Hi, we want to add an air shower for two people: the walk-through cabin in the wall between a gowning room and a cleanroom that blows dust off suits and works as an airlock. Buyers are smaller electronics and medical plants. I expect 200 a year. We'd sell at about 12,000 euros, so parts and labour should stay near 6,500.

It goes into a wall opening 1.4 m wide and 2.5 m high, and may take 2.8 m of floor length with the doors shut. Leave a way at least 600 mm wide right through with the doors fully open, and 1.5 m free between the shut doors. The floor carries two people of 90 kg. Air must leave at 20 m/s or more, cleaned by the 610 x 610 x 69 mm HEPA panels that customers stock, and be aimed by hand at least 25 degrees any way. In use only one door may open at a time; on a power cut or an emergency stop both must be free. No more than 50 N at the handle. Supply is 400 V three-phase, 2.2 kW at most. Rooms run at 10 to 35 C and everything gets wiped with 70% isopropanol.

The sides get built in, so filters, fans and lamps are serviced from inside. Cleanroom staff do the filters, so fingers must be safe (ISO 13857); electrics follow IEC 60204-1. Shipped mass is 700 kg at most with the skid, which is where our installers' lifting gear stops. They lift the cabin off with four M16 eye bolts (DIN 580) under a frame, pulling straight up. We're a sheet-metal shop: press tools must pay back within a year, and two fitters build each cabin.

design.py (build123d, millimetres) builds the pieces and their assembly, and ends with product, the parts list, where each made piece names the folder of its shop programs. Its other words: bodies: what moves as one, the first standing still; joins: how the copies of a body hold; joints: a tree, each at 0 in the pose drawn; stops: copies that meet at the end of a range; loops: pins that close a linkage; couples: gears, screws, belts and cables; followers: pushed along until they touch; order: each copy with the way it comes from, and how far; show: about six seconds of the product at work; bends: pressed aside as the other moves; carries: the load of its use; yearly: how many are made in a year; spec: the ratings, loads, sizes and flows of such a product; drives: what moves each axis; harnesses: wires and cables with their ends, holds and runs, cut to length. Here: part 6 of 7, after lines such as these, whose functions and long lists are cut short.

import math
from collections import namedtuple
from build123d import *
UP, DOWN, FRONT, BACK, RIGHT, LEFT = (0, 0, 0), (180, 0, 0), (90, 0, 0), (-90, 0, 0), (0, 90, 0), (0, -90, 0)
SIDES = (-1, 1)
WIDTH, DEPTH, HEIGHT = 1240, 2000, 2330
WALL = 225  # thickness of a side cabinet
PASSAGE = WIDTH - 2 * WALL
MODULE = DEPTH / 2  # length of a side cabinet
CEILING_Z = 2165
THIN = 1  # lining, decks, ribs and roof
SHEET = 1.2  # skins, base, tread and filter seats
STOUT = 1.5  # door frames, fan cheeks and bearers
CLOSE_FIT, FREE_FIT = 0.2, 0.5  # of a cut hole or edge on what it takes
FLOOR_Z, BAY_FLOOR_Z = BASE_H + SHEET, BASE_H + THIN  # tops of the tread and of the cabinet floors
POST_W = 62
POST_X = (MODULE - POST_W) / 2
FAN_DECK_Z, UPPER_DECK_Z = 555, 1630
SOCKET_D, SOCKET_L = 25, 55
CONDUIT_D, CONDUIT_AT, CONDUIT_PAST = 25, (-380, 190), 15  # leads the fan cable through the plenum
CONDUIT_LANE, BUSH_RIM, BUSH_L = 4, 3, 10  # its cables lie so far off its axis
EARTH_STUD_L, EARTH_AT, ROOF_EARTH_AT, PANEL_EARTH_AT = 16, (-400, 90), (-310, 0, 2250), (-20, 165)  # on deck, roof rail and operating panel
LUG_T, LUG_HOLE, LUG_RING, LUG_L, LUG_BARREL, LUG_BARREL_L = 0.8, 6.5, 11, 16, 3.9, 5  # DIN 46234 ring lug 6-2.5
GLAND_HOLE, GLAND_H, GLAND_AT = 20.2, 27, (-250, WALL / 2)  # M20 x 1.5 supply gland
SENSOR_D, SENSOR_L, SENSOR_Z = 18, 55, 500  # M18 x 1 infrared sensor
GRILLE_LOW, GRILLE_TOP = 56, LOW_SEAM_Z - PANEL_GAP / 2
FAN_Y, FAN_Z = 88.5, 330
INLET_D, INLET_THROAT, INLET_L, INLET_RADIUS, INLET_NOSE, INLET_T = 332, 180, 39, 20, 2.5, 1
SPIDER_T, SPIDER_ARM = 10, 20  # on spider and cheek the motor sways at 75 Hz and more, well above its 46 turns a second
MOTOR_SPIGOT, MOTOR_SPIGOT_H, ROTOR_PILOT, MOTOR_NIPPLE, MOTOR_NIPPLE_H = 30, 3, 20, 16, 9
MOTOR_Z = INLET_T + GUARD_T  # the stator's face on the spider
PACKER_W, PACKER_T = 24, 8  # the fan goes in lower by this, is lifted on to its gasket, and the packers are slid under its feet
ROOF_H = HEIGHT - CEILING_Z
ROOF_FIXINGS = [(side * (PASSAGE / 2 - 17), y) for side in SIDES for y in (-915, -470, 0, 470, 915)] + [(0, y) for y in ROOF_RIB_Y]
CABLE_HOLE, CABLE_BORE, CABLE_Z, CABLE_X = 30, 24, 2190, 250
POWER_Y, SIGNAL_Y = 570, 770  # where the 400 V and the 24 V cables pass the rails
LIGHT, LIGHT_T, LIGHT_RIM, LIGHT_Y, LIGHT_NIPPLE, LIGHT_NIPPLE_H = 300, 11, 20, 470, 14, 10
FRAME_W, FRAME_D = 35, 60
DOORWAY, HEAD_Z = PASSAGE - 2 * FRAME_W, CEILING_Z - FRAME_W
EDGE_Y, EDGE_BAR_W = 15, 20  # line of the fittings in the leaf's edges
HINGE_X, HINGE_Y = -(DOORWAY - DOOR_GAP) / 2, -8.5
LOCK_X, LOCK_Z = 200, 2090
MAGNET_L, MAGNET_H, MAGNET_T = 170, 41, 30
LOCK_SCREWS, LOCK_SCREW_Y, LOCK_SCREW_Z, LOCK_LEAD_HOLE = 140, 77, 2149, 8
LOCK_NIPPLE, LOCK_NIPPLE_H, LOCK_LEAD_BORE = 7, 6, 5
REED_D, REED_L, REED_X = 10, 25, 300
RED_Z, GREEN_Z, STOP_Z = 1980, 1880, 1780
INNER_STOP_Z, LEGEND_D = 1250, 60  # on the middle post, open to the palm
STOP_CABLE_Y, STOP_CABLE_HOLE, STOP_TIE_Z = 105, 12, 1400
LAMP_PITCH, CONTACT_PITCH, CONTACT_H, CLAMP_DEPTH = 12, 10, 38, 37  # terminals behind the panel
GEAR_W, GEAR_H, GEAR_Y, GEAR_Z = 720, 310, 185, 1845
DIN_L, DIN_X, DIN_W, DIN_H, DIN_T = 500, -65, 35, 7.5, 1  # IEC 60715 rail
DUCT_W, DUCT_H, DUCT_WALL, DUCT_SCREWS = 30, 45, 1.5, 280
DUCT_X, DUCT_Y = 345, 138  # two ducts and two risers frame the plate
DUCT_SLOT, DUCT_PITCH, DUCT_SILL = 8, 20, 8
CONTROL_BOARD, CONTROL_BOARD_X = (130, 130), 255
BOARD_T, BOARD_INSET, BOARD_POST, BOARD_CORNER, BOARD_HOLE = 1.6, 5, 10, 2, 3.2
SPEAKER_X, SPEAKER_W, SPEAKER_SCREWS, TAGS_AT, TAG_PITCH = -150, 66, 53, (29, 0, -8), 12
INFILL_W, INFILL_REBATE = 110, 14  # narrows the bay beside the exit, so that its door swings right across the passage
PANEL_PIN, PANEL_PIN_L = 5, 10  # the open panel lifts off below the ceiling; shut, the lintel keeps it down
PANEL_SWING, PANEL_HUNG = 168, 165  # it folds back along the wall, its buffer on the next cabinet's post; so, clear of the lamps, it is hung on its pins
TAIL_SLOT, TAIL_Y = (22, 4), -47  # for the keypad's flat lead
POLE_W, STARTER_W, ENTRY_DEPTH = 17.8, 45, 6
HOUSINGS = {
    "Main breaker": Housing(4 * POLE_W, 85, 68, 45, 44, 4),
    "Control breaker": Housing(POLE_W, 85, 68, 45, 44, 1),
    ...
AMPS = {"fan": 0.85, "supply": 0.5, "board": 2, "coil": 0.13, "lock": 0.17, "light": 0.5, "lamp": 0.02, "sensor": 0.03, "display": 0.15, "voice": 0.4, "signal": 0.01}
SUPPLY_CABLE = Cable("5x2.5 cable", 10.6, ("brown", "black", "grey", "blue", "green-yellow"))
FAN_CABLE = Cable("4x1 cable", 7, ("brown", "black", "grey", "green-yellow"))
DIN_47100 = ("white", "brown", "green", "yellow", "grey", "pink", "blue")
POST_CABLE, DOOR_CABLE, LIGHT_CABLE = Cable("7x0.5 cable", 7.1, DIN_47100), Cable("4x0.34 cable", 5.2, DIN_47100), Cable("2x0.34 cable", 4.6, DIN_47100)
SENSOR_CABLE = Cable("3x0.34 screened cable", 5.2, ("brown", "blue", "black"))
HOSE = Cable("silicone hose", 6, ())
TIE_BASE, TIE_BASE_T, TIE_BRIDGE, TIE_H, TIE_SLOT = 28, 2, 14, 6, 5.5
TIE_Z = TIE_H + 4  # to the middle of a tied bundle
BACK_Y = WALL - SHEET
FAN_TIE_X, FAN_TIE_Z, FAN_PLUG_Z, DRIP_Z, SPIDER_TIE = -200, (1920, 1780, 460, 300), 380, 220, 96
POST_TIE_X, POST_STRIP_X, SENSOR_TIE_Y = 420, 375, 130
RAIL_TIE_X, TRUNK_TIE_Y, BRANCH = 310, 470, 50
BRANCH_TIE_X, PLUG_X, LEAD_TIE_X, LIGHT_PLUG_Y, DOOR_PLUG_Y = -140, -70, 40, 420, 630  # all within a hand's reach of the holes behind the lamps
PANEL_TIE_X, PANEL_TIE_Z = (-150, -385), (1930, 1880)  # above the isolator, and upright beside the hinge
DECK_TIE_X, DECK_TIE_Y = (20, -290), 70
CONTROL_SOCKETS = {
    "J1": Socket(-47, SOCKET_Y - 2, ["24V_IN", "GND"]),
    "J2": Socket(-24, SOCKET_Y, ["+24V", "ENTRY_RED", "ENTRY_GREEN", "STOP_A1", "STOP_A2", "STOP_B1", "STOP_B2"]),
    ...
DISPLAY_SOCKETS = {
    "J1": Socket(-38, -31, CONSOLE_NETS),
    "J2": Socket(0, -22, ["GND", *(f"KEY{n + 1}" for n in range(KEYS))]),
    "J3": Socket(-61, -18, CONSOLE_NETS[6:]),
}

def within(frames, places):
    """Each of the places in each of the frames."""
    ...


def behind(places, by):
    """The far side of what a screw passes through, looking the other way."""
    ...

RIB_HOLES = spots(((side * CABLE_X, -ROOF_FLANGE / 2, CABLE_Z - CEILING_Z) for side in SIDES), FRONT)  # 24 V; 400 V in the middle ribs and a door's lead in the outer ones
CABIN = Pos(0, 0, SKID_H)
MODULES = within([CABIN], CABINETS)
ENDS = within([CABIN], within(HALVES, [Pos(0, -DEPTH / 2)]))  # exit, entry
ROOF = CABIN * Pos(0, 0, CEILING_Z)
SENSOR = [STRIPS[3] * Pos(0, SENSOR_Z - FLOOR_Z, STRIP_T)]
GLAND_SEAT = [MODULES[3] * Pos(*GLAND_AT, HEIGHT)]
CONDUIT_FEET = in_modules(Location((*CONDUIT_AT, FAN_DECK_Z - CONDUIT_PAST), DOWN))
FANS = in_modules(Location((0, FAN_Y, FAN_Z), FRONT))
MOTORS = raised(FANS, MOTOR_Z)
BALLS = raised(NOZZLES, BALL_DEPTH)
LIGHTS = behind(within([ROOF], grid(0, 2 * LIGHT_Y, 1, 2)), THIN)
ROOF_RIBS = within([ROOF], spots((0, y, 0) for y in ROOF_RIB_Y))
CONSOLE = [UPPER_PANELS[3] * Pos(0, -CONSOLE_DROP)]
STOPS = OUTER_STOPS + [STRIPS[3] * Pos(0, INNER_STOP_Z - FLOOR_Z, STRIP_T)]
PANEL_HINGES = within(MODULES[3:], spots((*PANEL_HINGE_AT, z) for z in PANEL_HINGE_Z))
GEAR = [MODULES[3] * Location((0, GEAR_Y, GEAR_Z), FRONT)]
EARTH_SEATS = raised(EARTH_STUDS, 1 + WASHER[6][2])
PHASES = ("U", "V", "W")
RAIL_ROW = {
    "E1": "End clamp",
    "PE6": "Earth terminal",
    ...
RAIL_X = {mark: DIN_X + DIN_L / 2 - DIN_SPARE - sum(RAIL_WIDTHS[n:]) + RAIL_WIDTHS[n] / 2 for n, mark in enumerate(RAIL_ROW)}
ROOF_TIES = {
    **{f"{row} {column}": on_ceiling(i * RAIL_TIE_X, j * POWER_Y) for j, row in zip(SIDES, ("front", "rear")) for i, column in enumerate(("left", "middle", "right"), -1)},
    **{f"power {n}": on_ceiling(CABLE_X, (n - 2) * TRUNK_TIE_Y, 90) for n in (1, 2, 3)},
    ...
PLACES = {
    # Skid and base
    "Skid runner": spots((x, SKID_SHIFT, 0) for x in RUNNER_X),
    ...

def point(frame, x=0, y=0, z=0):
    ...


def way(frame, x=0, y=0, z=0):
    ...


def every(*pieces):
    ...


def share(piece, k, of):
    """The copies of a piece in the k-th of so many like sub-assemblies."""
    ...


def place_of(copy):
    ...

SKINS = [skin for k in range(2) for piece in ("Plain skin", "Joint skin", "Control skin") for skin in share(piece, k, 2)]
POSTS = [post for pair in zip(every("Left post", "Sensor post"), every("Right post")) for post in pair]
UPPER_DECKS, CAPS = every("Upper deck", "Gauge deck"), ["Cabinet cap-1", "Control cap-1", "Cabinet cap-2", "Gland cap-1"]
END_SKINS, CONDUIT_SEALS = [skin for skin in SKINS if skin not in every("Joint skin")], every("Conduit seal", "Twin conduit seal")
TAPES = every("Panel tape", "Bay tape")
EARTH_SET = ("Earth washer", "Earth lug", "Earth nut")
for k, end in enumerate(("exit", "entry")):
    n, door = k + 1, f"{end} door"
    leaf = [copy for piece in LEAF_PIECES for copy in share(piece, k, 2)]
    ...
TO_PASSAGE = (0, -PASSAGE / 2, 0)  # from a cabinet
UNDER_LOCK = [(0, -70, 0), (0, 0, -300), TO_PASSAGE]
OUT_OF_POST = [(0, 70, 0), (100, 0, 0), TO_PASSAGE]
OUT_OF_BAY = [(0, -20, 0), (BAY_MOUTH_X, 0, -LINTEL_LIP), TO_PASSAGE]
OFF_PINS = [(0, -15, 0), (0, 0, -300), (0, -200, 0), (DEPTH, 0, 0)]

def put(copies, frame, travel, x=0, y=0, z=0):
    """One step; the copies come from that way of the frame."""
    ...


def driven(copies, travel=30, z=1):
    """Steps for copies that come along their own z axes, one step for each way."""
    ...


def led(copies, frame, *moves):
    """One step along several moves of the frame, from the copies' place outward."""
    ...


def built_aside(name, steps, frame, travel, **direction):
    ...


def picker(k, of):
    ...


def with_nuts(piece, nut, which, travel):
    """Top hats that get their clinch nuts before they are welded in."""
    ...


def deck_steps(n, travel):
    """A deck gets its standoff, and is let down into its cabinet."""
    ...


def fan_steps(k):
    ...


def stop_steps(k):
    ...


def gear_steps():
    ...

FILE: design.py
def cabinet_steps(k):
    its, module = picker(k, 4), MODULES[k]
    steps = [
        {"put": [SKINS[2 * k]]},
        put([SKINS[2 * k + 1]], module, 50, x=1),
        put(POSTS[2 * k : 2 * k + 2], module, 50, y=-1),
        put(its("Cabinet floor"), module, 100, z=-1),
        *with_nuts("Fan bearer", "Bearer nut", (2 * k, 2 * k + 1), 100),
        *deck_steps(2 * k, HEIGHT),
        put(its("Keeper"), module, 60, y=-1),
        put(its("Rib"), module, 250, y=-1),
        *built_aside(f"filter seat {k + 1}", [{"put": its("HEPA seat")}, *driven(its("Filter holder")), *driven(its("Clamp pillar"), 100)], module, HEIGHT, z=1),
        *deck_steps(2 * k + 1, 750),
        put(its("Conduit"), module, HEIGHT, z=1),
        *driven(its("Earth stud")),
        *(driven(every("Pressure tap")) + with_nuts("Gear bracket", "Plate nut", range(2), 250) if k == 3 else []),
        *([] if k % 2 else [put(share("Wall web", k // 2, 2), module, 300, z=1)]),
        *driven(its("Roof nut")),
        put(its("Lintel") + (every("Post hinge flag") if k == 3 else []), module, 50, y=-1),
        *([put(every("Bay infill"), module, 50, y=-1)] if k == 3 else []),
        *built_aside(f"lifting point {k + 1}", [{"put": its("Lifting angle")}, *driven(its("Lifting socket"), SOCKET_L)], module, 200, z=1),
        put([CAPS[k]], module, 100, z=1),
        *driven(its("Panel standoff") + share("Upper standoff", k, 3)),
        {"put": its("Deck sealant"), "in_place": "poured"},
        *driven([*its("Conduit bush"), CONDUIT_SEALS[k]], 80),
        *driven(its("Cabinet tie mount"), 100),
        led(its("Keeper pad"), module, (0, 10, 0), (0, 0, -30), TO_PASSAGE),
        *(put([f"Mount {part}-{4 * k + n + 1}" for part in ("plates", "rubber")], module, 60, z=1) for n in range(4)),
        {"group": f"fan unit {k + 1}", "steps": fan_steps(k)},
        led([f"@fan unit {k + 1}"], module, (0, 0, FREE_FIT - PACKER_T), TO_PASSAGE),
        put(its("Fan packer"), module, 260, y=-1),
        *driven(its("Mount screw"), 70),
        put(its("HEPA frame", "HEPA pleats", "HEPA gasket"), module, 200, y=-1),
        *driven(its("Clamp bar"), 100),
        *driven(its("Clamp screw"), 180),
        *driven([TAPES[k]]),
    ]
    if k == 3:
        steps += [*driven(every("Filter gauge", "Gauge glass"), 70), led(every("Gauge nut"), module, (0, 70, 0), (-INFILL_W, 0, 0), TO_PASSAGE)]
    if k % 2:
        end = picker(int(k == 1), 2)
        steps += [step for colour in ("Red", "Green") for step in driven(end(f"{colour} lamp body", f"{colour} lamp lens"), 60)]
        steps += [*driven(end("Red lamp nut", "Green lamp nut"), 50), *stop_steps(int(k == 1))]
        steps.append(led(every("Post tie mount")[2:] if k == 1 else every("Post tie mount")[:2], module, (0, -60, 0), (-150, 0, 0), TO_PASSAGE))
    if k < 3:
        return steps
    fixings = [step for piece in ("Plate screw", "Supply gland", "Gland nut", "Deck grommet", "Deck tie mount") for step in driven(every(piece), 70)]
    return steps + [{"group": "switchgear", "steps": gear_steps()}, led(["@switchgear"], module, *OUT_OF_BAY)] + fixings


def frame_steps(k):
    its, end = picker(k, 2), ENDS[k]
    return [
        {"put": its("Frame head")},
        put(its("Shoe backing", "Lock backing"), end, 50, z=1),
        put(its("Head stop"), end, 30, z=-1),
        put(its("Hinge jamb"), end, 30, x=-1),
        put(its("Strike jamb"), end, 30, x=1),
        put(its("Side stop"), end, 30, y=1),
        *driven(its("Jamb hinge bar", "Strike backing"), 50),
        *driven(its("Frame nut plate"), z=-1),
        *driven(its("Reed switch", "Door gasket"), 60),
        put(its("Hinge pin flag"), end, 30, x=1),
        *driven(its("Jamb hinge screw", "Hinge ring"), 45),
        put(its("Strike"), end, 40, y=-1),
        *driven(its("Strike screw")),
        put(its("Lock bracket"), end, 30, y=1),
        *driven(its("Bracket screw", "Lock grommet")),
        put(its("Lock magnet"), end, 30, z=-1),
        *driven(its("Magnet screw"), 15),
    ]


def door_steps(k):
    its, end = picker(k, 2), ENDS[k]
    inner = [{"put": its("Inner door skin")}, *driven(its("Armature backing"))]
    handle = [{"put": its("Outer handle")}, *driven(its("Outer handle base"), z=-1)]
    leaf = [
        {"put": its("Outer door skin")},
        put(its("Leaf hinge bar", "Closer backing", "Catch block"), end, 50, y=1),
        *driven(its("Glazing gasket"), 50, z=-1),
        put(its("Door core"), end, 50, y=1),
        *(put([copy], end, 50, y=1) for copy in its("Window liner", "Handle sleeve")),
        *built_aside(f"inner skin {k + 1}", inner, end, 30, y=1),
        put(its("Pane", "Pane spacer"), end, 50, y=1),  # the bonded leaf is glazed from its inner face
        *driven(its("Glazing retainer")),
        *driven(its("Door sign", "Door sweep")),
        *driven(its("Catch body", "Catch ball", "Reed magnet"), 40),
        put(its("Hinge door flag"), end, 30, x=-1),
        *driven(its("Leaf hinge screw")),
        *built_aside(f"pull handle {k + 1}", handle, end, 30, y=-1),
        *(step for piece in ("Inner handle base", "Handle bolt", "Inner handle", "Handle set screw", "Armature pad", "Armature", "Armature screw") for step in driven(its(piece), 70)),
    ]
    group, hang = built_aside(f"leaf {k + 1}", leaf, end, 40, z=1)
    return [
        group,
        {**hang, "turn": {"at": point(end, HINGE_X, HINGE_Y), "axis": [0, 0, -1], "angle": 90}},  # dropped on its pins while it stands open
        put(its("Closer body", "Closer arm", "Closer forearm", "Closer shoe"), end, 50, y=-1),
        *driven(its("Closer screw", "Shoe screw"), 20),
    ]


def roof_steps():
    return [
        {"put": ["Roof header-1"]},
        put(every("Roof rail"), ROOF, 30, y=1),
        *(put([rib], ROOF, DEPTH, y=1) for rib in every("Roof rib")),
        put(["Roof header-2"], ROOF, 30, y=1),
        *driven(every("Roof earth stud")),
        *driven(every("Rail grommet", "Rib grommet", "Header grommet")),
        *built_aside("ceiling", [{"put": every("Ceiling")}, *driven(every("Ceiling stud"), z=-1), *driven(every("Light nut"))], ROOF, 30, z=-1),
        *(led([nut], ROOF, (0, 0, 20), (-x / 5, 0, 0) if x else (0, 50, 0), (0, 0, ROOF_H)) for nut, (x, _) in zip(every("Ceiling nut"), ROOF_FIXINGS)),
        *driven(every("Roof tie mount"), ROOF_H),
    ]


def lining_steps(k):
    its, module = picker(k, 4), MODULES[k]
    grille = [
        {"put": its("Grille")},
        *driven(its("Prefilter stud", "Grille magnet")),
        *driven(its("Prefilter frame", "Prefilter mat")),
        *driven(its("Prefilter rail")),
        *driven(its("Knurled nut")),
        *driven(its("Turn button body", "Turn button", "Turn button O-ring")),
        *driven(its("Turn button nut")),
        *driven(its("Turn button cam"), z=-1),
    ]
    panel = [
        {"put": its("Nozzle panel")},
        put(its("Panel stiffener"), module, 30, y=1),
        put(its("Nozzle dish"), module, 50, y=-1),
        *(put(its(f"Nozzle {piece}"), module, 90, y=1) for piece in ("stud", "liner", "ball", "cup", "nut")),
    ]
    return [
        {"group": f"return grille {k + 1}", "steps": grille},
        led([f"@return grille {k + 1}"], module, (0, 0, FLOOR_Z + 0.3 - GRILLE_LOW), TO_PASSAGE, (0, 0, 100)),
        led(its("Pivot washer"), module, TO_PASSAGE, (0, 0, 100)),
        *driven(its("Grille pin"), 15),
        *(put([clip], place_of(clip), 7, x=-1) for clip in its("Pivot clip")),
        *built_aside(f"blowing panel {k + 1}", panel, module, 300, y=-1),
    ]


def earth_steps(copies):
    """Onto the studs of the four cabinets and of the roof."""
    steps = [led([copy], module, (0, 0, 80), TO_PASSAGE) for copy, module in zip(copies, MODULES)]
    return steps + [led(copies[4:5], MODULES[3], (0, 40, 0), (0, 0, -200), TO_PASSAGE)]


def console_steps():
    display = [{"put": every("Display board")}, *driven(every("Digits"))]
    return [
        {"put": every("Operating panel")},
        put(every("Panel hinge flag"), MODULES[3], 30, x=-1),
        *driven(every("Panel earth stud")),
        *driven(every("Display standoff"), z=-1),
        *built_aside("display", display, CONSOLE[0], 30, z=-1),
        *driven(every("Display screw", "Keypad")),
        *driven(every("Speaker"), z=-1),
        *driven(every("Speaker screw")),
        *driven(every("Speaker nut"), 40),
        *driven(every("Panel buffer")),
        *driven(every("Buffer nut", "Panel tie mount"), 60),
        *driven(every("Isolator plate", "Isolator handle")),
        *driven(every("Panel latch body", "Panel latch", "Panel latch O-ring")),
        *driven(every("Isolator nut", "Panel latch nut")),
        *driven(every("Panel latch cam"), z=-1),
        *(step for piece in EARTH_SET for step in driven(every(piece)[5:])),
    ]


def ramp_steps(k):
    """Last of all, where the cabin is to stand."""
    its, end = picker(k, 2), ENDS[k]
    ramp = [{"put": its("Ramp")}, put(its("Ramp channel"), end, 60, z=-1)]
    return [*built_aside(f"ramp {k + 1}", ramp, end, 100, y=-1), *driven(its("Ramp screw"))]


BASE_STEPS = [{"put": every("Base plate")}, put(every("Base channel"), CABIN, 60, z=-1), *driven(every("Base nut"), 60), *driven(every("Ramp nut"))]
ORDER = [
    {"put": every("Skid runner")},
    *driven(every("Skid slat", "Front drilled slat", "Rear drilled slat")),
    *driven(every("Nail"), 80),
    *built_aside("base", BASE_STEPS, CABIN, 50, z=1),
    *driven(every("Transit bolt"), 100),
    *driven(every("Transit washer")),
    *driven(every("Transit nut", "Anchor plug")),
    *(step for k in range(4) for step in built_aside(f"cabinet {k + 1}", cabinet_steps(k), CABIN, HEIGHT, z=1)),
    *(led(share(piece, k, 2), MODULES[2 * k], (130 * side, 0, 0), TO_PASSAGE) for piece, side in zip(("Joint bolt", "Joint nut"), SIDES) for k in range(2)),
    led(every("Tread"), CABIN, (0, 0, 30), (0, -DEPTH, 0)),
    *(step for k in range(2) for step in built_aside(f"door frame {k + 1}", frame_steps(k), ENDS[k], 120, y=-1)),
    *(led(share("Frame screw", 2 * k + n, 4), ENDS[k], (60 * side, 0, 0), (0, 60 + INFILL_W, 0), (-side * PASSAGE / 2, 0, 0)) for k in range(2) for n, side in enumerate(SIDES)),
    *driven(every("Joint strip", "Sensor strip")),
    *driven(every("Infrared sensor"), 150),
    led(every("Sensor nut"), MODULES[3], *OUT_OF_POST),
    *stop_steps(2),
    led(every("Sensor tie mount", "Stop tie mount"), MODULES[3], (130, 0, 0), TO_PASSAGE),
    *built_aside("roof", roof_steps(), CABIN, 250, z=1),
    *(led(share("Roof screw", 2 * k + n, 8), MODULES[k], (0, -60, 0), (-110 * side, 0, 0), (0, 0, ROOF_H)) for k in range(4) for n, side in enumerate(SIDES)),
    *(led(share("Base screw", k, 4), MODULES[k], (0, 0, 80), TO_PASSAGE) for k in range(4)),  # only now that the cabinets are drawn up to frames and roof
    *(step for piece in EARTH_SET for step in earth_steps(every(piece))),
    *(led(every(cover), MODULES[3], (0, -90, 0), *OUT_OF_BAY[1:]) for cover in ("Duct cover", "Riser cover")),
    *driven(every("Roof lid")),
    *driven(every("Lid screw")),
    *({"put": every(bead), "in_place": "poured"} for bead in ("Seam sealant", "Ceiling sealant")),  # from a caulking gun
    *(led(picker(k, 2)("Light frame", "Light diffuser", "Light gasket"), ENDS[k], (0, 0, -300), (0, -MODULE, 0)) for k in range(2)),  # from the cabin, with the roof shut
    *driven(every("Light screw")),
    *(step for k in range(4) for step in lining_steps(k)),
    {"group": "console", "steps": console_steps()},
    {**led(["@console"], MODULES[3], (0, 0, PANEL_PIN_L + 1), *OFF_PINS), "turn": {"at": point(PANEL_HINGES[0]), "axis": [0, 0, -1], "angle": PANEL_HUNG}},
    *(led([panel], module, *UNDER_LOCK) for panel, module in zip(every("Upper panel"), MODULES)),
    *(led(share("Panel screw", k, 4) + share("Upper screw", k, 3), MODULES[k], *UNDER_LOCK) for k in range(4)),
    *(step for k in range(2) for step in door_steps(k)),
    *(step for k in range(2) for step in ramp_steps(k)),
]




def aimed(degrees):
    return {f"nozzle {n + 1}.tilt": degrees for n in range(len(BALLS))}


SHOW = [
    {"move": {"entry door": 90}, "seconds": 1},
    {"move": {"entry door": 0}, "seconds": 1},
    {"light": True, "seconds": 0.3},
    {"move": {**{f"fan {n + 1}": 1440 for n in range(len(FANS))}, **aimed(20)}, "seconds": 1.5, "steady": True},
    {"move": {"exit door": 95}, "seconds": 1.5},
    {"move": aimed(0), "seconds": 0.7},
    {"move": {"exit door": 0}, "seconds": 1.5},
]


# ======== Wiring
# Mains: 400 V, three phases, neutral and earth, 4 A, by a 5 x 2.5 cable through the gland to the main breaker Q1.
#   Its handle on the operating panel is the isolator; it is padlocked off for work on fans and filters.
# Fans, 0.85 A each: Q1, contactor K1, overload relays F1 to F4, terminals X1 to X4, and a 4 x 1 cable down each conduit to a plug pair on the motor's lead.
# 24 V, 2 A: control breaker Q2, power supply G1 with its 0 V earthed, and J1 of the control board with its fuse of 2.5 A.
# Outputs switched in their live side, with the other end on the earthed 0 V, so that an earth fault drops them (IEC 60204-1, 9.4.3.1):
#   the contactor's coil at J9, 0.13 A, through the overload relays' contacts; the lock magnets at J3 and J4, 0.17 A, by 4 x 0.34.
# Outputs switched to 0 V: the ceiling lights at J5 and J6, 0.5 A, by 2 x 0.34; the signal lamps at J2 and J8, 0.02 A, by 7 x 0.5.
# Inputs: each reed switch in its lock's cable, the infrared sensor at J7 by its screened 3 x 0.34, the contactor's auxiliary contact at J9.
# Stop buttons, the outer ones in the lamps' cables, the inner one at J11 by 4 x 0.34: one chain feeds the coil's switch, the other those of both lock magnets.
# Operating panel: J10 gives 5 V, 0.15 A, the serial lines and the voice to the display board, which carries the leads of keypad and speaker.
# Earth: terminals PE1 to PE4 to the studs of the four cabinets, PE3 also to the operating panel's, PE5 to the power supply, PE6 to the roof's stud.
#   Each motor is earthed through its cable, the gear plate through its rail, and the ceiling and the lid by their screws, whose seats are left bare.

STANDS_OUT = {"screw": 2, "ferrule": 5, "pluggable": 10, "JST": 12, "M12": 46}  # from an end to where its wires are free
TAIL_BEND, WIRE_BEND, LEAD_BEND, CABLE_BEND, HOSE_BEND = 5, 10, 20, 32, 7 * HOSE.d
SLOT_LEVEL, JOG = 6, (0.3, 0.85)  # wires that share a slot lie one above another; each crosses over to it between these shares of its way
PAST_TIE, APPROACH = 20, 60  # straight beside a hold: wires, cables
FORK_Y, GATHER_Y = 30, 50  # where the field cables close up behind the roof rail
SUPPLY_PROUD, SUPPLY_STRIP, SUPPLY_SPLAY = 10, 50, 65  # above and below the gland
SPIDER_RISE, SPIDER_LANDING = 42, 12  # along the arm
LEAD_LOOP_X = 100  # a lamp's lead turns back here
HINGE_BEND, HINGE_BELLY = 40, (-375, 120, 1780)  # the console lead hangs along the hinge, and bellies into the shut bay
MAINS_LANE, STOP_LANE, SENSOR_LANE, CONTROL_LANE = (DUCT_Y + 3, 12), (DUCT_Y + 10, 17), (DUCT_Y + 9, 23), (DUCT_Y - 3, 30)  # in the ducts: off the rail, and above the plate
BOARD_TOP, DISPLAY_BACK, LEAD_DEPTH = BOARD_POST - STOUT + BOARD_T, BOARD_POST + BOARD_T, 46
ENTRY_H, HEADER_H, TAIL_H, TAIL_MOUTH = 4, 10, 1, 4  # where leads leave the boards' sockets
TIE_Y = BACK_Y - TIE_Z
OVERHEAD = CABLE_Z - CEILING_Z
GEAR_BUILT, CONSOLE_BUILT, CABIN_BUILT = every("Board screw")[-1], every("Panel latch cam")[-1], every("Earth lug")[4]  # steps after which wires are laid
STOP_AMPS = [*2 * [AMPS["coil"]], *2 * [2 * AMPS["lock"]]]
DOOR_AMPS = [*2 * [AMPS["lock"]], *2 * [AMPS["signal"]]]
DOOR_SOCKETS, LIGHT_SOCKETS = ("J4", "J3"), ("J6", "J5")
LIGHT_PLUGS, DOOR_PLUGS = (within([ROOF], [Location((PLUG_X, side * y, TIE_Z), LEFT) * Rot(0, 0, 90) for side in SIDES]) for y in (LIGHT_PLUG_Y, DOOR_PLUG_Y))

# Marks of each device's upper and lower entries, from the left.
ENTRIES = {
    "Main breaker": ("1 3 5 7", "2 4 6 8"),
    "Control breaker": ("1", "2"),
    "Contactor": ("1 3 5 13 A1", "2 4 6 14 A2"),
    "Overload relay": ("1 3 5 95", "2 4 6 96"),
    "Power supply": ("M1 M2 P1 P2", "PE N L"),
    "Terminal": ("1 3 5", "2 4 6"),
    "Earth terminal": ("1", "2"),
}
HARNESSES = []


def rounded(points, bend):
    """A way along straight stretches with round corners: its length, and the start, middle and end of each bend."""
    points, arcs = [Vector(*at) for at in points], []
    length = sum((b - a).length for a, b in zip(points, points[1:]))
    for before, corner, after in zip(points, points[1:], points[2:]):
        back, on = (before - corner).normalized(), (after - corner).normalized()
        half = math.radians(180 - back.get_angle(on)) / 2
        length -= 2 * bend * (math.tan(half) - half)
        arcs += [corner + step * bend * math.tan(half) for step in (back, (back + on) / (2 + 2 * math.cos(half)), on)]
    return round(length, 1), [point(Pos(at)) for at in arcs]


class Harness:
    """An end's wires leave along the z axis of its place and stand in a row along x."""

    def __init__(self, name, after=CABIN_BUILT):
        self.free, self.ends, self.holds, self.runs, self.wires, self.cables = {}, {}, {}, [], [], []
        HARNESSES.append({"name": name, "after": after, "ends": self.ends, "holds": self.holds, "runs": self.runs, "wires": self.wires, "cables": self.cables})

    def end(self, name, by, place, **more):
        self.ends[name] = {"by": by, "at": point(place), "out": way(place, z=1), "row": way(place, x=1), **more}
        self.free[name] = point(place, z=STANDS_OUT.get(by.split()[0], 0))
        return name

    def socket(self, board, reference, free, **more):
        name = f"{board} {reference}"
        self.ends[name], self.free[name] = {"board": f"{board} board-1", "ref": reference, **more}, free
        return name

    def strip(self, name, at, along):
        self.ends[name], self.free[name] = {"by": "strip", "at": at, "along": along}, at
        return name

    def hold(self, name, at, along, **more):
        self.holds[name], self.free[name] = {"at": at, "along": along, **more}, at
        return name

    def tie(self, mount):
        """On a copy, or on a mount in the roof by its name."""
        copy = every("Roof tie mount")[list(ROOF_TIES).index(mount)] if mount in ROOF_TIES else mount
        return self.hold(mount, point(place_of(copy), z=TIE_Z), way(place_of(copy), x=1), tie=copy)

    def run(self, first, *rest, bend=CABLE_BEND, **more):
        """Ends, holds and the corners between them; works out each free length."""
        via, last, corners = [first], first, []
        for stop in rest:
            if isinstance(stop, str):
                length, arcs = rounded([self.free[last], *corners, self.free[stop]], bend)
                via += [length, *(corners if more.get("dressed") else arcs), stop]
                last, corners = stop, []
            else:
                corners.append(stop)
        self.runs.append({"via": via, **more})

    def dress(self, *via, bend=WIRE_BEND, duct=None, **more):
        self.run(*via, bend=bend, dressed=True, **({"in": duct} if duct else {}), **more)

    def cable(self, cable, start, end, nets=(), amps=()):
        cores = [[net, str(pin), str(pin), colour, load] for pin, (net, colour, load) in enumerate(zip(nets, cable.colours, amps), 1)]
        self.cables.append({"kind": cable.kind, "d": cable.d, "from": start, "to": end, "cores": cores})


def gear(x, y, z):
    return point(GEAR[0], x, y, z)


def entry(name):
    """The bottom of a wire entry on the gear plate, such as "K1:A2"."""
    mark, terminal = name.split(":")
    housing, (upper, lower) = HOUSINGS[RAIL_ROW[mark]], (row.split() for row in ENTRIES[RAIL_ROW[mark]])
    side, pole = (1, upper.index(terminal)) if terminal in upper else (-1, lower.index(terminal))
    return Vector(RAIL_X[mark] + housing.width * ((pole + 0.5) / housing.poles - 0.5), side * (housing.height / 2 - ENTRY_DEPTH), DIN_H + housing.shoulder / 2)


def gear_end(harness, name, terminals=(), **more):
    """A plug on the control board's edge, or ferrules in one or more entries. Gives its name and its place on the gear plate."""
    if name in CONTROL_SOCKETS:
        x, y, _ = CONTROL_SOCKETS[name]
        at = Vector(CONTROL_BOARD_X + x, math.copysign(CONTROL_BOARD[1] / 2 + STANDS_OUT["pluggable"], y), BOARD_TOP + ENTRY_H)
        return harness.socket("Control", name, gear(*at), **more), at
    terminals = terminals or [name]
    at, mark = sum(map(entry, terminals), Vector()) / len(terminals), terminals[len(terminals) // 2].split(":")[0]
    copy = every(RAIL_ROW[mark])[[other for other, piece in RAIL_ROW.items() if piece == RAIL_ROW[mark]].index(mark)]
    pins = {str(pin): gear(*entry(terminal)) for pin, terminal in enumerate(terminals, 1)}
    return harness.end(name, "ferrule", GEAR[0] * Location(at, BACK if at.Y > 0 else FRONT), on=copy, pins=pins), at


def slot_near(x):
    return DUCT_PITCH * (math.floor(x / DUCT_PITCH) + 0.5)


def to_slot(at, z):
    """The two corners that take a wire over to the nearest slot of the duct that it faces."""
    reach = math.copysign(DUCT_Y - DUCT_W / 2, at.Y) - at.Y
    return [gear(at.X, at.Y + JOG[0] * reach, at.Z), gear(slot_near(at.X), at.Y + JOG[1] * reach, z)]


def out_of_duct(at):
    """Straight through the upper duct, to the height of the roof's grommets."""
    return [*to_slot(at, at.Z), gear(slot_near(at.X), CABLE_Z - GEAR_Z, at.Z)]


def panel_wiring(name, wires, lane, riser):
    """Single wires in both ducts and the riser on that side; each leaves by the slot nearest to its entry."""
    harness, (y, z), firsts = Harness(name, GEAR_BUILT), lane, []
    for net, start, end, *rest in wires:
        harness.wires.append([net, *(f"Control {pin}" if "." in pin else f"{pin}.1" for pin in (start, end)), *rest])
    ends = dict(gear_end(harness, pin.split(".")[0]) for wire in wires for pin in wire[1:3])
    for side, duct in zip(SIDES, ("lower", "upper")):
        facing = {end: at for end, at in ends.items() if side * at.Y > 0}
        slots = sorted({slot_near(at.X) for at in facing.values()})[::-riser]
        forks = [harness.hold(f"{duct} slot {x:g}", gear(x + riser * WIRE_BEND, side * y, z), way(GEAR[0], x=1)) for x in slots[:-1]]
        for x, fork in zip(slots, [*forks, forks[-1]]):
            for level, end in enumerate(end for end, at in facing.items() if slot_near(at.X) == x):
                harness.dress(end, *to_slot(ends[end], z + level * SLOT_LEVEL), gear(x, side * y, z), fork)
        harness.dress(*forks)
        firsts.append(forks[0])
    harness.dress(firsts[0], *(gear(riser * DUCT_X, side * y, z) for side in SIDES), firsts[1], duct=every("Riser duct")[riser > 0])


def earth_end(harness, k):
    """Crimped into the lug under the nut of a stud."""
    seat, stud = EARTH_SEATS[k], every("Earth stud", "Roof earth stud", "Panel earth stud")[k]
    return harness.end(f"stud {k + 1}", "ring M6", seat * Location((0, LUG_L, LUG_BARREL / 2), BACK), on=stud, drawn=f"Earth lug-{k + 1}", row=way(seat, z=1))


def mains_wiring():
    """The overload relays are fed from one to the next, by twin ferrules."""
    wires = []
    for n, (phase, colour) in enumerate(zip(PHASES, FAN_CABLE.colours)):
        top, low, size = 2 * n + 1, 2 * n + 2, f"1.5 mm2 {colour}"
        wires.append([f"L{n + 1}", f"Q1:{low}", f"K1:{top}", size, 4 * AMPS["fan"]])
        for fan, feeder in enumerate((f"K1:{low}", *(f"F{m}:{top}" for m in (1, 2, 3))), 1):
            wires.append([f"T{n + 1}", feeder, f"F{fan}:{top}", size, round((5 - fan) * AMPS["fan"], 2)])
            wires.append([f"{phase}{fan}", f"F{fan}:{low}", f"X{fan}:{low}", size, AMPS["fan"]])
    wires += [
        ["L1", "K1:1", "Q2:1", "1.5 mm2 brown", AMPS["supply"]],
        ["L", "Q2:2", "G1:L", "1.5 mm2 brown", AMPS["supply"]],
        ["N", "Q1:8", "G1:N", "1.5 mm2 blue", AMPS["supply"]],
        ["PE", "PE5:2", "G1:PE", "1.5 mm2 green-yellow"],
    ]
    panel_wiring("Mains wiring", wires, MAINS_LANE, -1)


def control_wiring():
    chain = ["J9.1", "F4:96", "F4:95", "F3:95", "F3:96", "F2:96", "F2:95", "F1:95", "F1:96", "K1:A1"]
    wires = [[net, *chain[2 * n : 2 * n + 2], "0.5 mm2 blue", AMPS["coil"]] for n, net in enumerate(("COIL", "TRIP4", "TRIP3", "TRIP2", "TRIP1"))]
    wires += [
        ["GND", "K1:A2", "J9.2", "0.5 mm2 white", AMPS["coil"]],
        ["+24V", "J9.3", "K1:13", "0.5 mm2 blue", AMPS["signal"]],
        ["RUNNING", "K1:14", "J9.4", "0.5 mm2 blue", AMPS["signal"]],
        ["24V_IN", "G1:P2", "J1.1", "1 mm2 red", AMPS["board"]],
        ["GND", "G1:M2", "J1.2", "1 mm2 white", AMPS["board"]],
        ["GND>PE", "G1:M1", "PE5:1", "1.5 mm2 green-yellow"],
    ]
    panel_wiring("Control wiring", wires, CONTROL_LANE, 1)


def supply_cable():
    harness, gland, upward = Harness("Supply"), GLAND_SEAT[0], way(CABIN, z=1)
    outside = harness.end("mains", "open", gland * Location((0, 0, GLAND_H + SUPPLY_PROUD), DOWN))
    strip = harness.strip("strip", point(gland, z=-SUPPLY_STRIP), upward)
    harness.run(outside, harness.hold("gland", point(gland, z=GLAND_H / 2), upward, by="Supply gland-1"), strip)
    nets, amps = ("MAINS1", "MAINS2", "MAINS3", "NEUTRAL", "PE"), (*3 * [4 * AMPS["fan"] + AMPS["supply"]], AMPS["supply"], 0)
    harness.cable(SUPPLY_CABLE, outside, strip, nets, amps)
    for pin, terminal in enumerate(("Q1:1", "Q1:3", "Q1:5", "Q1:7", "PE4:1")):
        end, at = gear_end(harness, terminal)
        harness.dress(end, *out_of_duct(at), point(gland, z=-SUPPLY_SPLAY), strip)
        harness.wires.append([nets[pin], f"strip.{pin + 1}", f"{end}.1", f"2.5 mm2 {SUPPLY_CABLE.colours[pin]}", amps[pin]])


def main_earth():
    harness = Harness("Main earth")
    (end, at), stud = gear_end(harness, "PE4:2"), earth_end(harness, 3)
    corners = [gear(slot_near(at.X), UPPER_DECK_Z + WIRE_BEND - GEAR_Z, CONTROL_LANE[1]), point(EARTH_SEATS[3], 0, GEAR_Y - CONTROL_LANE[1] - EARTH_AT[1], LUG_BARREL / 2)]
    harness.dress(end, *to_slot(at, CONTROL_LANE[1]), *corners, stud)
    harness.wires.append(["PE", f"{end}.1", f"{stud}.1", "2.5 mm2 green-yellow"])


def roof_earth():
    harness = Harness("Roof earth")
    (end, at), stud = gear_end(harness, "PE6:1"), earth_end(harness, 4)
    harness.dress(end, *out_of_duct(at), point(EARTH_SEATS[4], 0, ROOF_EARTH_AT[2] - CABLE_Z, LUG_BARREL / 2), stud, bend=LEAD_BEND)
    harness.wires.append(["PE", f"{end}.1", f"{stud}.1", "1.5 mm2 green-yellow"])


def gathering(harness, x):
    """The corner and the breakout at which cables from the gear plate become one bundle."""
    return [point(MODULES[3], x, GATHER_Y, CABLE_Z), harness.hold("fork", point(MODULES[3], x, FORK_Y, CABLE_Z), way(MODULES[3], y=1))]


def through_ribs(hole):
    return [point(rib * hole) for rib in ROOF_RIBS[1:3]]


def through_seal(harness, k, lane):
    return harness.hold(f"seal {k + 1}", point(CONDUIT_FEET[k], 0, -lane * CONDUIT_LANE, -BUSH_RIM), way(CABIN, z=1), by=CONDUIT_SEALS[k])


def fan_cores(k):
    return [*(f"{phase}{k + 1}" for phase in PHASES), "PE"], [*3 * [AMPS["fan"]], 0]


def fan_cable(harness, k):
    """Both ends of a fan's cable, and its way down the cabinet. Gives its way from the terminals, and its ties in the cabinet."""
    module, (x, y) = MODULES[k], CONDUIT_AT
    start, at = gear_end(harness, f"X{k + 1}", [f"X{k + 1}{pole}" for pole in (":1", ":3", ":5", "PE:1")])
    plug = harness.end(f"fan {k + 1}", "M12 power 4", module * Pos(x, TIE_Y, FAN_PLUG_Z), mates=f"Motor lead {k + 1}.plug", fitted_in_place=True)
    ties = [harness.tie(mount) for mount in share("Cabinet tie mount", k, 4)[:-1]]
    conduit = [point(module, x, y + CONDUIT_LANE, z) for z in (UPPER_DECK_Z + 2 * CONDUIT_PAST, FAN_DECK_Z - 2 * CONDUIT_PAST)]
    harness.run(ties[0], point(module, x, TIE_Y, CABLE_Z), ties[1], ties[2])
    seal = through_seal(harness, k, 1)
    harness.dress(ties[2], conduit[0], seal, bend=CABLE_BEND, duct=f"Conduit-{k + 1}")
    harness.run(seal, conduit[1], ties[3], plug)
    harness.cable(FAN_CABLE, start, plug, *fan_cores(k))
    return [start, *out_of_duct(at)], ties


def fan_supply():
    """Three fan cables cross the roof, each with the earth wire of its cabinet."""
    near = Harness("Near fan supply")
    start, ties = fan_cable(near, 3)
    near.run(*start, point(MODULES[3], FAN_TIE_X + APPROACH, TIE_Y, CABLE_Z), ties[0])
    harness = Harness("Far fan supply")
    tie, x, ribs = harness.tie, POWER_Y - MODULE / 2, through_ribs(RIB_HOLES[1])
    gather = gathering(harness, x)
    earths, at = gear_end(harness, "PE", [f"PE{n}:1" for n in (1, 2, 3)])
    harness.run(earths, *out_of_duct(at), *gather)
    harness.run(gather[-1], tie("front right"), tie("front middle"), tie("front left"), cover="ties")
    harness.run("front right", point(ROOF, CABLE_X, -POWER_Y, TIE_Z), tie("power 1"), ribs[0], tie("power 2"), ribs[1], tie("power 3"), cover="ties")
    harness.run("power 3", point(ROOF, CABLE_X, POWER_Y, TIE_Z), tie("rear middle"), tie("rear left"), cover="ties")
    harness.run("power 3", point(ROOF, CABLE_X, POWER_Y, TIE_Z), tie("rear right"), cover="ties")
    for k, last in enumerate(("front left", "rear left", "rear right")):
        (start, ties), module = fan_cable(harness, k), MODULES[k]
        harness.run(*start, *gather)
        harness.run(last, *(point(module, x if k % 2 else -x, y, CABLE_Z) for y in (-PAST_TIE, APPROACH)), point(module, FAN_TIE_X + APPROACH, TIE_Y, CABLE_Z), ties[0], cover="ties")
        stud = earth_end(harness, k)
        harness.dress(ties[2], point(module, CONDUIT_AT[0], TIE_Y, FAN_TIE_Z[1] - PAST_TIE), point(EARTH_SEATS[k], 0, APPROACH, LUG_BARREL / 2), stud)
        harness.wires.append(["PE", f"{earths}.{k + 1}", f"{stud}.1", "1.5 mm2 green-yellow"])


def motor_lead(k):
    """Tied to an arm of the spider; its loop lets the fan shake on its mounts."""
    harness, module, x = Harness(f"Motor lead {k + 1}"), MODULES[k], CONDUIT_AT[0]
    arm, lying, clear = MOTORS[k] * Rot(0, 0, 225), SPIDER_T + FAN_CABLE.d / 2, MOTOR_NIPPLE_H + CABLE_BEND
    motor = harness.end("motor", "lead", arm * Pos(0, 0, MOTOR_NIPPLE_H), on=f"Motor stator-{k + 1}")
    plug = harness.end("plug", "M12 power 4", module * Location((x, TIE_Y, FAN_PLUG_Z), DOWN), mates=f"{'Near' if k == 3 else 'Far'} fan supply.fan {k + 1}")
    spider_tie = harness.hold("spider", point(arm, SPIDER_TIE, 0, lying), way(arm, x=1), tie=f"Motor spider-{k + 1}")
    landing = [point(arm, SPIDER_TIE + side * SPIDER_LANDING, 0, lying) for side in SIDES]
    loop = [point(arm, (FAN_Z - DRIP_Z) * math.sqrt(2), 0, PAST_TIE), point(module, -INLET_D / 2 - APPROACH, FAN_Y - MOTOR_Z - PAST_TIE, DRIP_Z), point(module, x, TIE_Y, DRIP_Z)]
    harness.run(motor, point(arm, z=clear), point(arm, SPIDER_RISE, 0, clear), landing[0], spider_tie, bend=4 * FAN_CABLE.d)
    harness.run(spider_tie, landing[1], *loop, harness.tie(share("Cabinet tie mount", k, 4)[-1]), plug)
    harness.cable(FAN_CABLE, plug, motor, *fan_cores(k))


def stop_wires(harness, k, tie, corners, source, nets, size):
    """Two chains pass a stop button, each in at the bottom and out at the top."""
    aside = math.copysign(3 * CONTACT_PITCH, (STOPS[k].inverse() * Pos(*corners[0])).position.X)
    for side, name in zip(SIDES, ("in", "out")):
        place = STOPS[k] * Location((0, side * (CONTACT_H / 2 - ENTRY_DEPTH), -CLAMP_DEPTH), BACK if side > 0 else FRONT)
        end = harness.end(f"stop {name}", "ferrule", place, on=f"Stop contacts-{k + 1}", pitch=CONTACT_PITCH)
        harness.dress(end, *(point(STOPS[k], x, side * CONTACT_H, -CLAMP_DEPTH) for x in (0, aside)), *corners, tie)
        for chain in range(2):
            core = 2 * chain + (side > 0)
            harness.wires.append([nets[core], source[core], f"{end}.{chain + 1}", size[core], STOP_AMPS[core]])


def post_cable(harness, k, reference):
    """Is stripped in the cabinet beside a door, where its cores go on to both lamps and the stop button."""
    module, nets, sizes = MODULES[3 - 2 * k], CONTROL_SOCKETS[reference].nets, [f"0.5 mm2 {colour}" for colour in POST_CABLE.colours]
    y, z = (TIE_Y, CABLE_Z) if k else (GEAR_Y - BOARD_TOP - ENTRY_H, GEAR_Z - SENSOR_LANE[0])
    strip = harness.strip("strip", point(module, POST_STRIP_X, y, z), way(module, x=1))
    harness.cable(POST_CABLE, f"Control {reference}", strip, nets, [2 * AMPS["lamp"], *2 * [AMPS["lamp"]], *STOP_AMPS])
    stop_tie, lamp_tie = ties = [harness.tie(f"Post tie mount-{2 * k + n}") for n in (1, 2)]
    off_stop, off_lamp = ([point(place_of(tie), -PAST_TIE if k else PAST_TIE, 0, height) for height in (4 * TIE_Z, TIE_Z)] for tie in ties)
    harness.dress(strip, point(module, POST_STRIP_X + WIRE_BEND, y, z), point(module, POST_TIE_X, TIE_Y, z), *(reversed(ties) if k else ties))
    for core, (colour, height) in enumerate((("Red", RED_Z), ("Green", GREEN_Z)), 1):
        body = f"{colour} lamp body-{k + 1}"
        lamp = harness.end(colour, "ferrule", behind([place_of(body)], CLAMP_DEPTH)[0], on=body, pitch=LAMP_PITCH)
        harness.dress(lamp, point(module, POST_TIE_X, WALL / 2, height), *off_lamp, lamp_tie)
        harness.wires.append([nets[core], f"strip.{core + 1}", f"{lamp}.2", sizes[core], AMPS["lamp"]])
    harness.wires += [[nets[0], "strip.1", "Red.1", sizes[0], 2 * AMPS["lamp"]], [nets[0], "Red.1", "Green.1", sizes[0], AMPS["lamp"]]]
    stop_wires(harness, k, stop_tie, off_stop, [f"strip.{pin}" for pin in (4, 5, 6, 7)], nets[3:], sizes[3:])
    return strip


def exit_post():
    harness = Harness("Exit post")
    plug, at = gear_end(harness, "J8")
    harness.dress(plug, gear(at.X, -SENSOR_LANE[0], at.Z), post_cable(harness, 0, "J8"), bend=4 * POST_CABLE.d, duct="Wire duct-1")


def roof_signals():
    """The 24 V cables keep to their own grommets and to the left side of the roof."""
    harness, x = Harness("Roof signals"), SIGNAL_Y - MODULE / 2
    tie, ribs = harness.tie, through_ribs(RIB_HOLES[0])
    gather = gathering(harness, x)
    for reference in ("J2", *DOOR_SOCKETS, *LIGHT_SOCKETS):
        plug, at = gear_end(harness, reference, keyed="coding pins")
        harness.run(plug, *out_of_duct(at), *gather)
    forks = [harness.hold(f"door fork {n}", point(ROOF, -CABLE_X, side * DOOR_PLUG_Y - BRANCH, OVERHEAD), way(ROOF, y=1)) for n, side in enumerate(SIDES, 1)]
    harness.run(gather[-1], tie("rail 1"), tie("across"), point(ROOF, -CABLE_X, -SIGNAL_Y, OVERHEAD), forks[0], cover="ties")
    harness.run(forks[0], point(ROOF, -CABLE_X, -POWER_Y, OVERHEAD), tie("signal 1"), cover="ties")
    harness.run("signal 1", ribs[0], tie("signal 2"), ribs[1], tie("signal 3"), forks[1], cover="ties")
    into_cabinet = [point(MODULES[1], x, y, CABLE_Z) for y in (-PAST_TIE, TIE_Y)]
    harness.run(forks[1], point(ROOF, -CABLE_X, SIGNAL_Y, OVERHEAD), tie("rail 2"), *into_cabinet, tie(every("Post tie mount")[-1]), post_cable(harness, 1, "J2"))
    for k, fork in enumerate(forks):
        n = k + 1
        door = harness.end(f"door plug {n}", "JST SM 4", DOOR_PLUGS[k], mates=f"Door head {n}.plug")
        harness.run(fork, point(ROOF, -CABLE_X, SIDES[k] * DOOR_PLUG_Y, OVERHEAD), tie(f"door {n}"), door)
        harness.cable(DOOR_CABLE, f"Control {DOOR_SOCKETS[k]}", door, CONTROL_SOCKETS[DOOR_SOCKETS[k]].nets, DOOR_AMPS)
        light = harness.end(f"light plug {n}", "JST SM 2", LIGHT_PLUGS[k], mates=f"Light lead {n}.plug")
        harness.run(f"signal {2 * k + 1}", point(ROOF, -CABLE_X, SIDES[k] * LIGHT_PLUG_Y, TIE_Z), tie(f"light {n}"), light)
        harness.cable(LIGHT_CABLE, f"Control {LIGHT_SOCKETS[k]}", light, CONTROL_SOCKETS[LIGHT_SOCKETS[k]].nets, 2 * [AMPS["light"]])

def door_head(k):
    """The leads of the lock magnet and the reed switch meet in the frame's head and rise into the roof. They lie free as far as the tie beside the hand hole, so that they can be drawn out."""
    n, frame = k + 1, ENDS[k]
    harness, y, low = Harness(f"Door head {n}"), POST_W / 2, HEAD_Z + FRAME_W / 3
    plug = harness.end("plug", "JST SM 4", DOOR_PLUGS[k] * Rot(*DOWN), mates=f"Roof signals.door plug {n}")
    lock = harness.end("lock", "screw", frame * Pos(LOCK_X, LOCK_SCREW_Y, LOCK_Z + MAGNET_H / 2 + LOCK_NIPPLE_H), on=f"Lock magnet-{n}")
    reed = harness.end("reed", "lead", frame * Pos(REED_X, EDGE_Y, HEAD_Z + REED_L) * Rot(0, 0, 90), on=f"Reed switch-{n}")
    fork = harness.hold("fork", point(frame, CABLE_X, y, CEILING_Z - TAIL_BEND), way(frame, z=1))
    through_rib = [point(ROOF, CABLE_X, SIDES[k] * along, OVERHEAD) for along in (SIGNAL_Y + BRANCH, DOOR_PLUG_Y)]
    harness.dress(fork, point(frame, CABLE_X, y, CEILING_Z + OVERHEAD + TAIL_BEND), *through_rib, harness.tie(f"lead {n}"), bend=LEAD_BEND, cover="sleeve")
    harness.dress(f"lead {n}", plug)
    harness.dress(lock, *(point(frame, *corner, LOCK_SCREW_Z) for corner in ((LOCK_X, LOCK_SCREW_Y), (LOCK_X, y), (CABLE_X, y))), fork, cover="sleeve")
    harness.dress(reed, *(point(frame, REED_X - along, EDGE_Y, CEILING_Z - 2 * STOUT) for along in (0, 3 * TAIL_BEND)), point(frame, CABLE_X + PAST_TIE, y, low), point(frame, CABLE_X, y, low), fork)
    leads = zip(CONTROL_SOCKETS[DOOR_SOCKETS[k]].nets, ("lock.1", "lock.2", "reed.1", "reed.2"), ("AWG22 red", "AWG22 black", "AWG24 white", "AWG24 white"), DOOR_AMPS)
    harness.wires += [[net, f"plug.{pin}", *rest] for pin, (net, *rest) in enumerate(leads, 1)]


def light_lead(k):
    """Lies in a loop on the lamp's back, with its plug over the hand hole: the lamp comes down on it and is unplugged from the cabin."""
    n, side, high = k + 1, SIDES[k], LIGHT_NIPPLE_H + LEAD_BEND + TAIL_BEND
    harness = Harness(f"Light lead {n}")
    plug = harness.end("plug", "JST SM 2", LIGHT_PLUGS[k] * Rot(*DOWN), mates=f"Roof signals.light plug {n}")
    light = harness.end("light", "lead", behind(LIGHTS, LIGHT_NIPPLE_H)[k], on=f"Light frame-{n}")
    loop = [point(ROOF, x, side * y, z) for x, y, z in ((LEAD_LOOP_X, LIGHT_PLUG_Y, TIE_Z), (LEAD_LOOP_X, LIGHT_Y, TIE_Z), (0, LIGHT_Y, high))]
    harness.dress(plug, *loop, light, bend=LEAD_BEND)
    harness.cable(LIGHT_CABLE, plug, light, CONTROL_SOCKETS[LIGHT_SOCKETS[k]].nets, 2 * [AMPS["light"]])


def sensor_cable():
    """Shares the conduit with a fan's cable; its screen is clamped with the 0 V core."""
    harness, module, (x, y), (off, z) = Harness("Sensor cable"), MODULES[3], CONDUIT_AT, SENSOR_LANE
    plug, at = gear_end(harness, "J7", fitted_in_place=True)
    sensor = harness.end("sensor", "lead", behind(SENSOR, SENSOR_L)[0], on="Infrared sensor-1")
    tie, wall = harness.tie("Sensor tie mount-1"), SHEET + TIE_Z - MODULE / 2
    harness.run(sensor, point(module, -POST_X, SENSOR_L + TIE_BASE / 2, SENSOR_Z), point(module, wall, SENSOR_TIE_Y - TIE_BASE / 2, SENSOR_Z), tie)
    conduit = [point(module, wall, y - CONDUIT_LANE, SENSOR_Z), *(point(module, x, y - CONDUIT_LANE, height) for height in (SENSOR_Z, GEAR_Z - off))]
    duct = [gear(DUCT_PITCH - DUCT_X, -off, z), gear(slot_near(at.X), -off, z), gear(at.X, at.Y - PAST_TIE, at.Z)]
    seal = through_seal(harness, 3, -1)
    harness.dress(tie, *conduit[:2], seal, bend=CABLE_BEND)
    harness.dress(seal, conduit[2], *duct, plug, bend=CABLE_BEND, duct="Conduit-4")
    harness.cable(SENSOR_CABLE, plug, sensor, CONTROL_SOCKETS["J7"].nets, [AMPS["sensor"], AMPS["sensor"], AMPS["signal"]])


def inner_stop_cable():
    """Along the lower duct, through the upper deck and down inside the middle post."""
    harness, module, nets, (off, z) = Harness("Inner stop cable"), MODULES[3], CONTROL_SOCKETS["J11"].nets, STOP_LANE
    plug, at = gear_end(harness, "J11", keyed="coding pins")
    tie, wall, upward = harness.tie("Stop tie mount-1"), SHEET + TIE_Z - MODULE / 2, way(CABIN, z=1)
    grommet = harness.hold("grommet", point(place_of("Deck grommet-1"), z=-THIN), upward, by="Deck grommet-1")
    strip = harness.strip("strip", point(module, wall, STOP_CABLE_Y, STOP_TIE_Z - 2 * PAST_TIE), upward)
    duct = [gear(x, -off, z) for x in (at.X, CONDUIT_AT[0] - PAST_TIE)]
    harness.dress(plug, *duct, point(module, -POST_X, STOP_CABLE_Y, GEAR_Z - off), grommet, bend=CABLE_BEND, duct="Wire duct-1")
    down = [point(module, x, STOP_CABLE_Y, height) for x, height in ((-POST_X, UPPER_DECK_Z - APPROACH), (wall, STOP_TIE_Z + APPROACH))]
    harness.dress(grommet, *down, tie, strip, bend=CABLE_BEND)
    harness.cable(DOOR_CABLE, plug, strip, nets, STOP_AMPS)
    corners = [point(module, x, STOP_CABLE_Y, height) for x, height in ((3 * CONTACT_PITCH - POST_X, INNER_STOP_Z + CONTACT_H), (wall, STOP_TIE_Z - APPROACH))]
    stop_wires(harness, 2, strip, corners, [f"strip.{pin}" for pin in (1, 2, 3, 4)], nets, [f"0.34 mm2 {colour}" for colour in DIN_47100])


def console(x, y, depth):
    return point(CONSOLE[0], x, y, -depth)


def display_plug(harness, reference):
    """A plug on the back of the display board, and the corner behind it."""
    x, y, _ = DISPLAY_SOCKETS[reference]
    return harness.socket("Display", reference, console(x, y, DISPLAY_BACK + HEADER_H)), console(x, y, LEAD_DEPTH)


def speaker_lead():
    harness = Harness("Speaker lead", CONSOLE_BUILT)
    plug, corner = display_plug(harness, "J3")
    tags = harness.end("tags", "solder", PLACES["Speaker"][0] * Location(TAGS_AT, DOWN) * Rot(0, 0, 90), on="Speaker-1", pitch=TAG_PITCH)
    harness.run(plug, corner, console(SPEAKER_X + TAGS_AT[0], 0, LEAD_DEPTH - DISPLAY_BACK), tags, bend=LEAD_BEND, cover="twisted")
    for pin, (net, colour) in enumerate(zip(DISPLAY_SOCKETS["J3"].nets, ("red", "black")), 1):
        harness.wires.append([net, f"{plug}.{pin}", f"{tags}.{pin}", f"AWG24 {colour}", AMPS["voice"]])


def keypad_tail():
    harness, (x, y, nets) = Harness("Keypad tail", CONSOLE_BUILT), DISPLAY_SOCKETS["J2"]
    socket = harness.socket("Display", "J2", console(x, y - TAIL_MOUTH, DISPLAY_BACK + TAIL_H))
    keypad = harness.end("keypad", "lead", CONSOLE[0] * Location((x, TAIL_Y, 0), DOWN), on="Keypad-1")
    harness.run(keypad, console(x, TAIL_Y, DISPLAY_BACK + TAIL_H), socket, bend=TAIL_BEND)
    harness.cables.append({"kind": f"FFC {len(nets)}-way 1.0 pitch", "from": socket, "to": keypad, "amps": AMPS["signal"]})


def console_lead():
    """With the operating panel's earth wire. It runs along the deck and rises beside the hinge, where it has the length for the panel's whole swing."""
    harness, module, (x, y, nets) = Harness("Console lead"), MODULES[3], CONTROL_SOCKETS["J10"]
    (plug, corner), (terminal, at), stud = display_plug(harness, "J1"), gear_end(harness, "PE3:2"), earth_end(harness, 5)
    header = harness.socket("Control", "J10", gear(CONTROL_BOARD_X + x, y, BOARD_TOP + HEADER_H))
    inner, outer, first, last = (harness.tie(mount) for mount in every("Panel tie mount", "Deck tie mount"))
    low, tied, z = UPPER_DECK_Z + THIN + TIE_Z, THIN + TIE_Z, CONTROL_LANE[1] + SLOT_LEVEL
    over_board = [point(module, DISPLAY_SOCKETS["J1"].x, LEAD_DEPTH, PANEL_TIE_Z[0]), point(module, PANEL_TIE_X[0] + 2 * PAST_TIE, tied, PANEL_TIE_Z[0])]
    harness.run(plug, corner, *over_board, inner, bend=LEAD_BEND, cover="braid")
    harness.run(inner, point(module, PANEL_TIE_X[1], tied, PANEL_TIE_Z[0]), outer, cover="braid")
    loop = [(PANEL_TIE_X[1], tied, PANEL_TIE_Z[1] - HINGE_BEND), HINGE_BELLY, (HINGE_BELLY[0], DECK_TIE_Y, low)]
    harness.run(outer, *(point(module, *bend) for bend in loop), last, first, bend=HINGE_BEND, cover="braid")
    harness.run(first, point(module, CONTROL_BOARD_X + x, DECK_TIE_Y, low), gear(CONTROL_BOARD_X + x, y, APPROACH), header, bend=LEAD_BEND, cover="braid")
    harness.dress(terminal, *to_slot(at, z), gear(slot_near(at.X), low - GEAR_Z, z), point(module, DECK_TIE_X[0] + 2 * PAST_TIE, DECK_TIE_Y, low), first, bend=LEAD_BEND)
    harness.dress(stud, point(EARTH_SEATS[5], 0, APPROACH, LUG_BARREL / 2), point(module, PANEL_TIE_X[0] + PAST_TIE, tied, PANEL_TIE_Z[0]), inner, bend=LEAD_BEND)
    harness.wires.append(["PE", f"{terminal}.1", f"{stud}.1", "1.5 mm2 flex green-yellow"])
    amps = [*2 * [AMPS["display"]], *4 * [AMPS["signal"]], *2 * [AMPS["voice"]]]
    for pin, (net, colour, load) in enumerate(zip(nets, ("red", "black", "orange", *DIN_47100[:3], "violet", "violet"), amps), 1):
        harness.wires.append([net, f"{header}.{pin}", f"{plug}.{pin}", f"AWG24 {colour}", load])
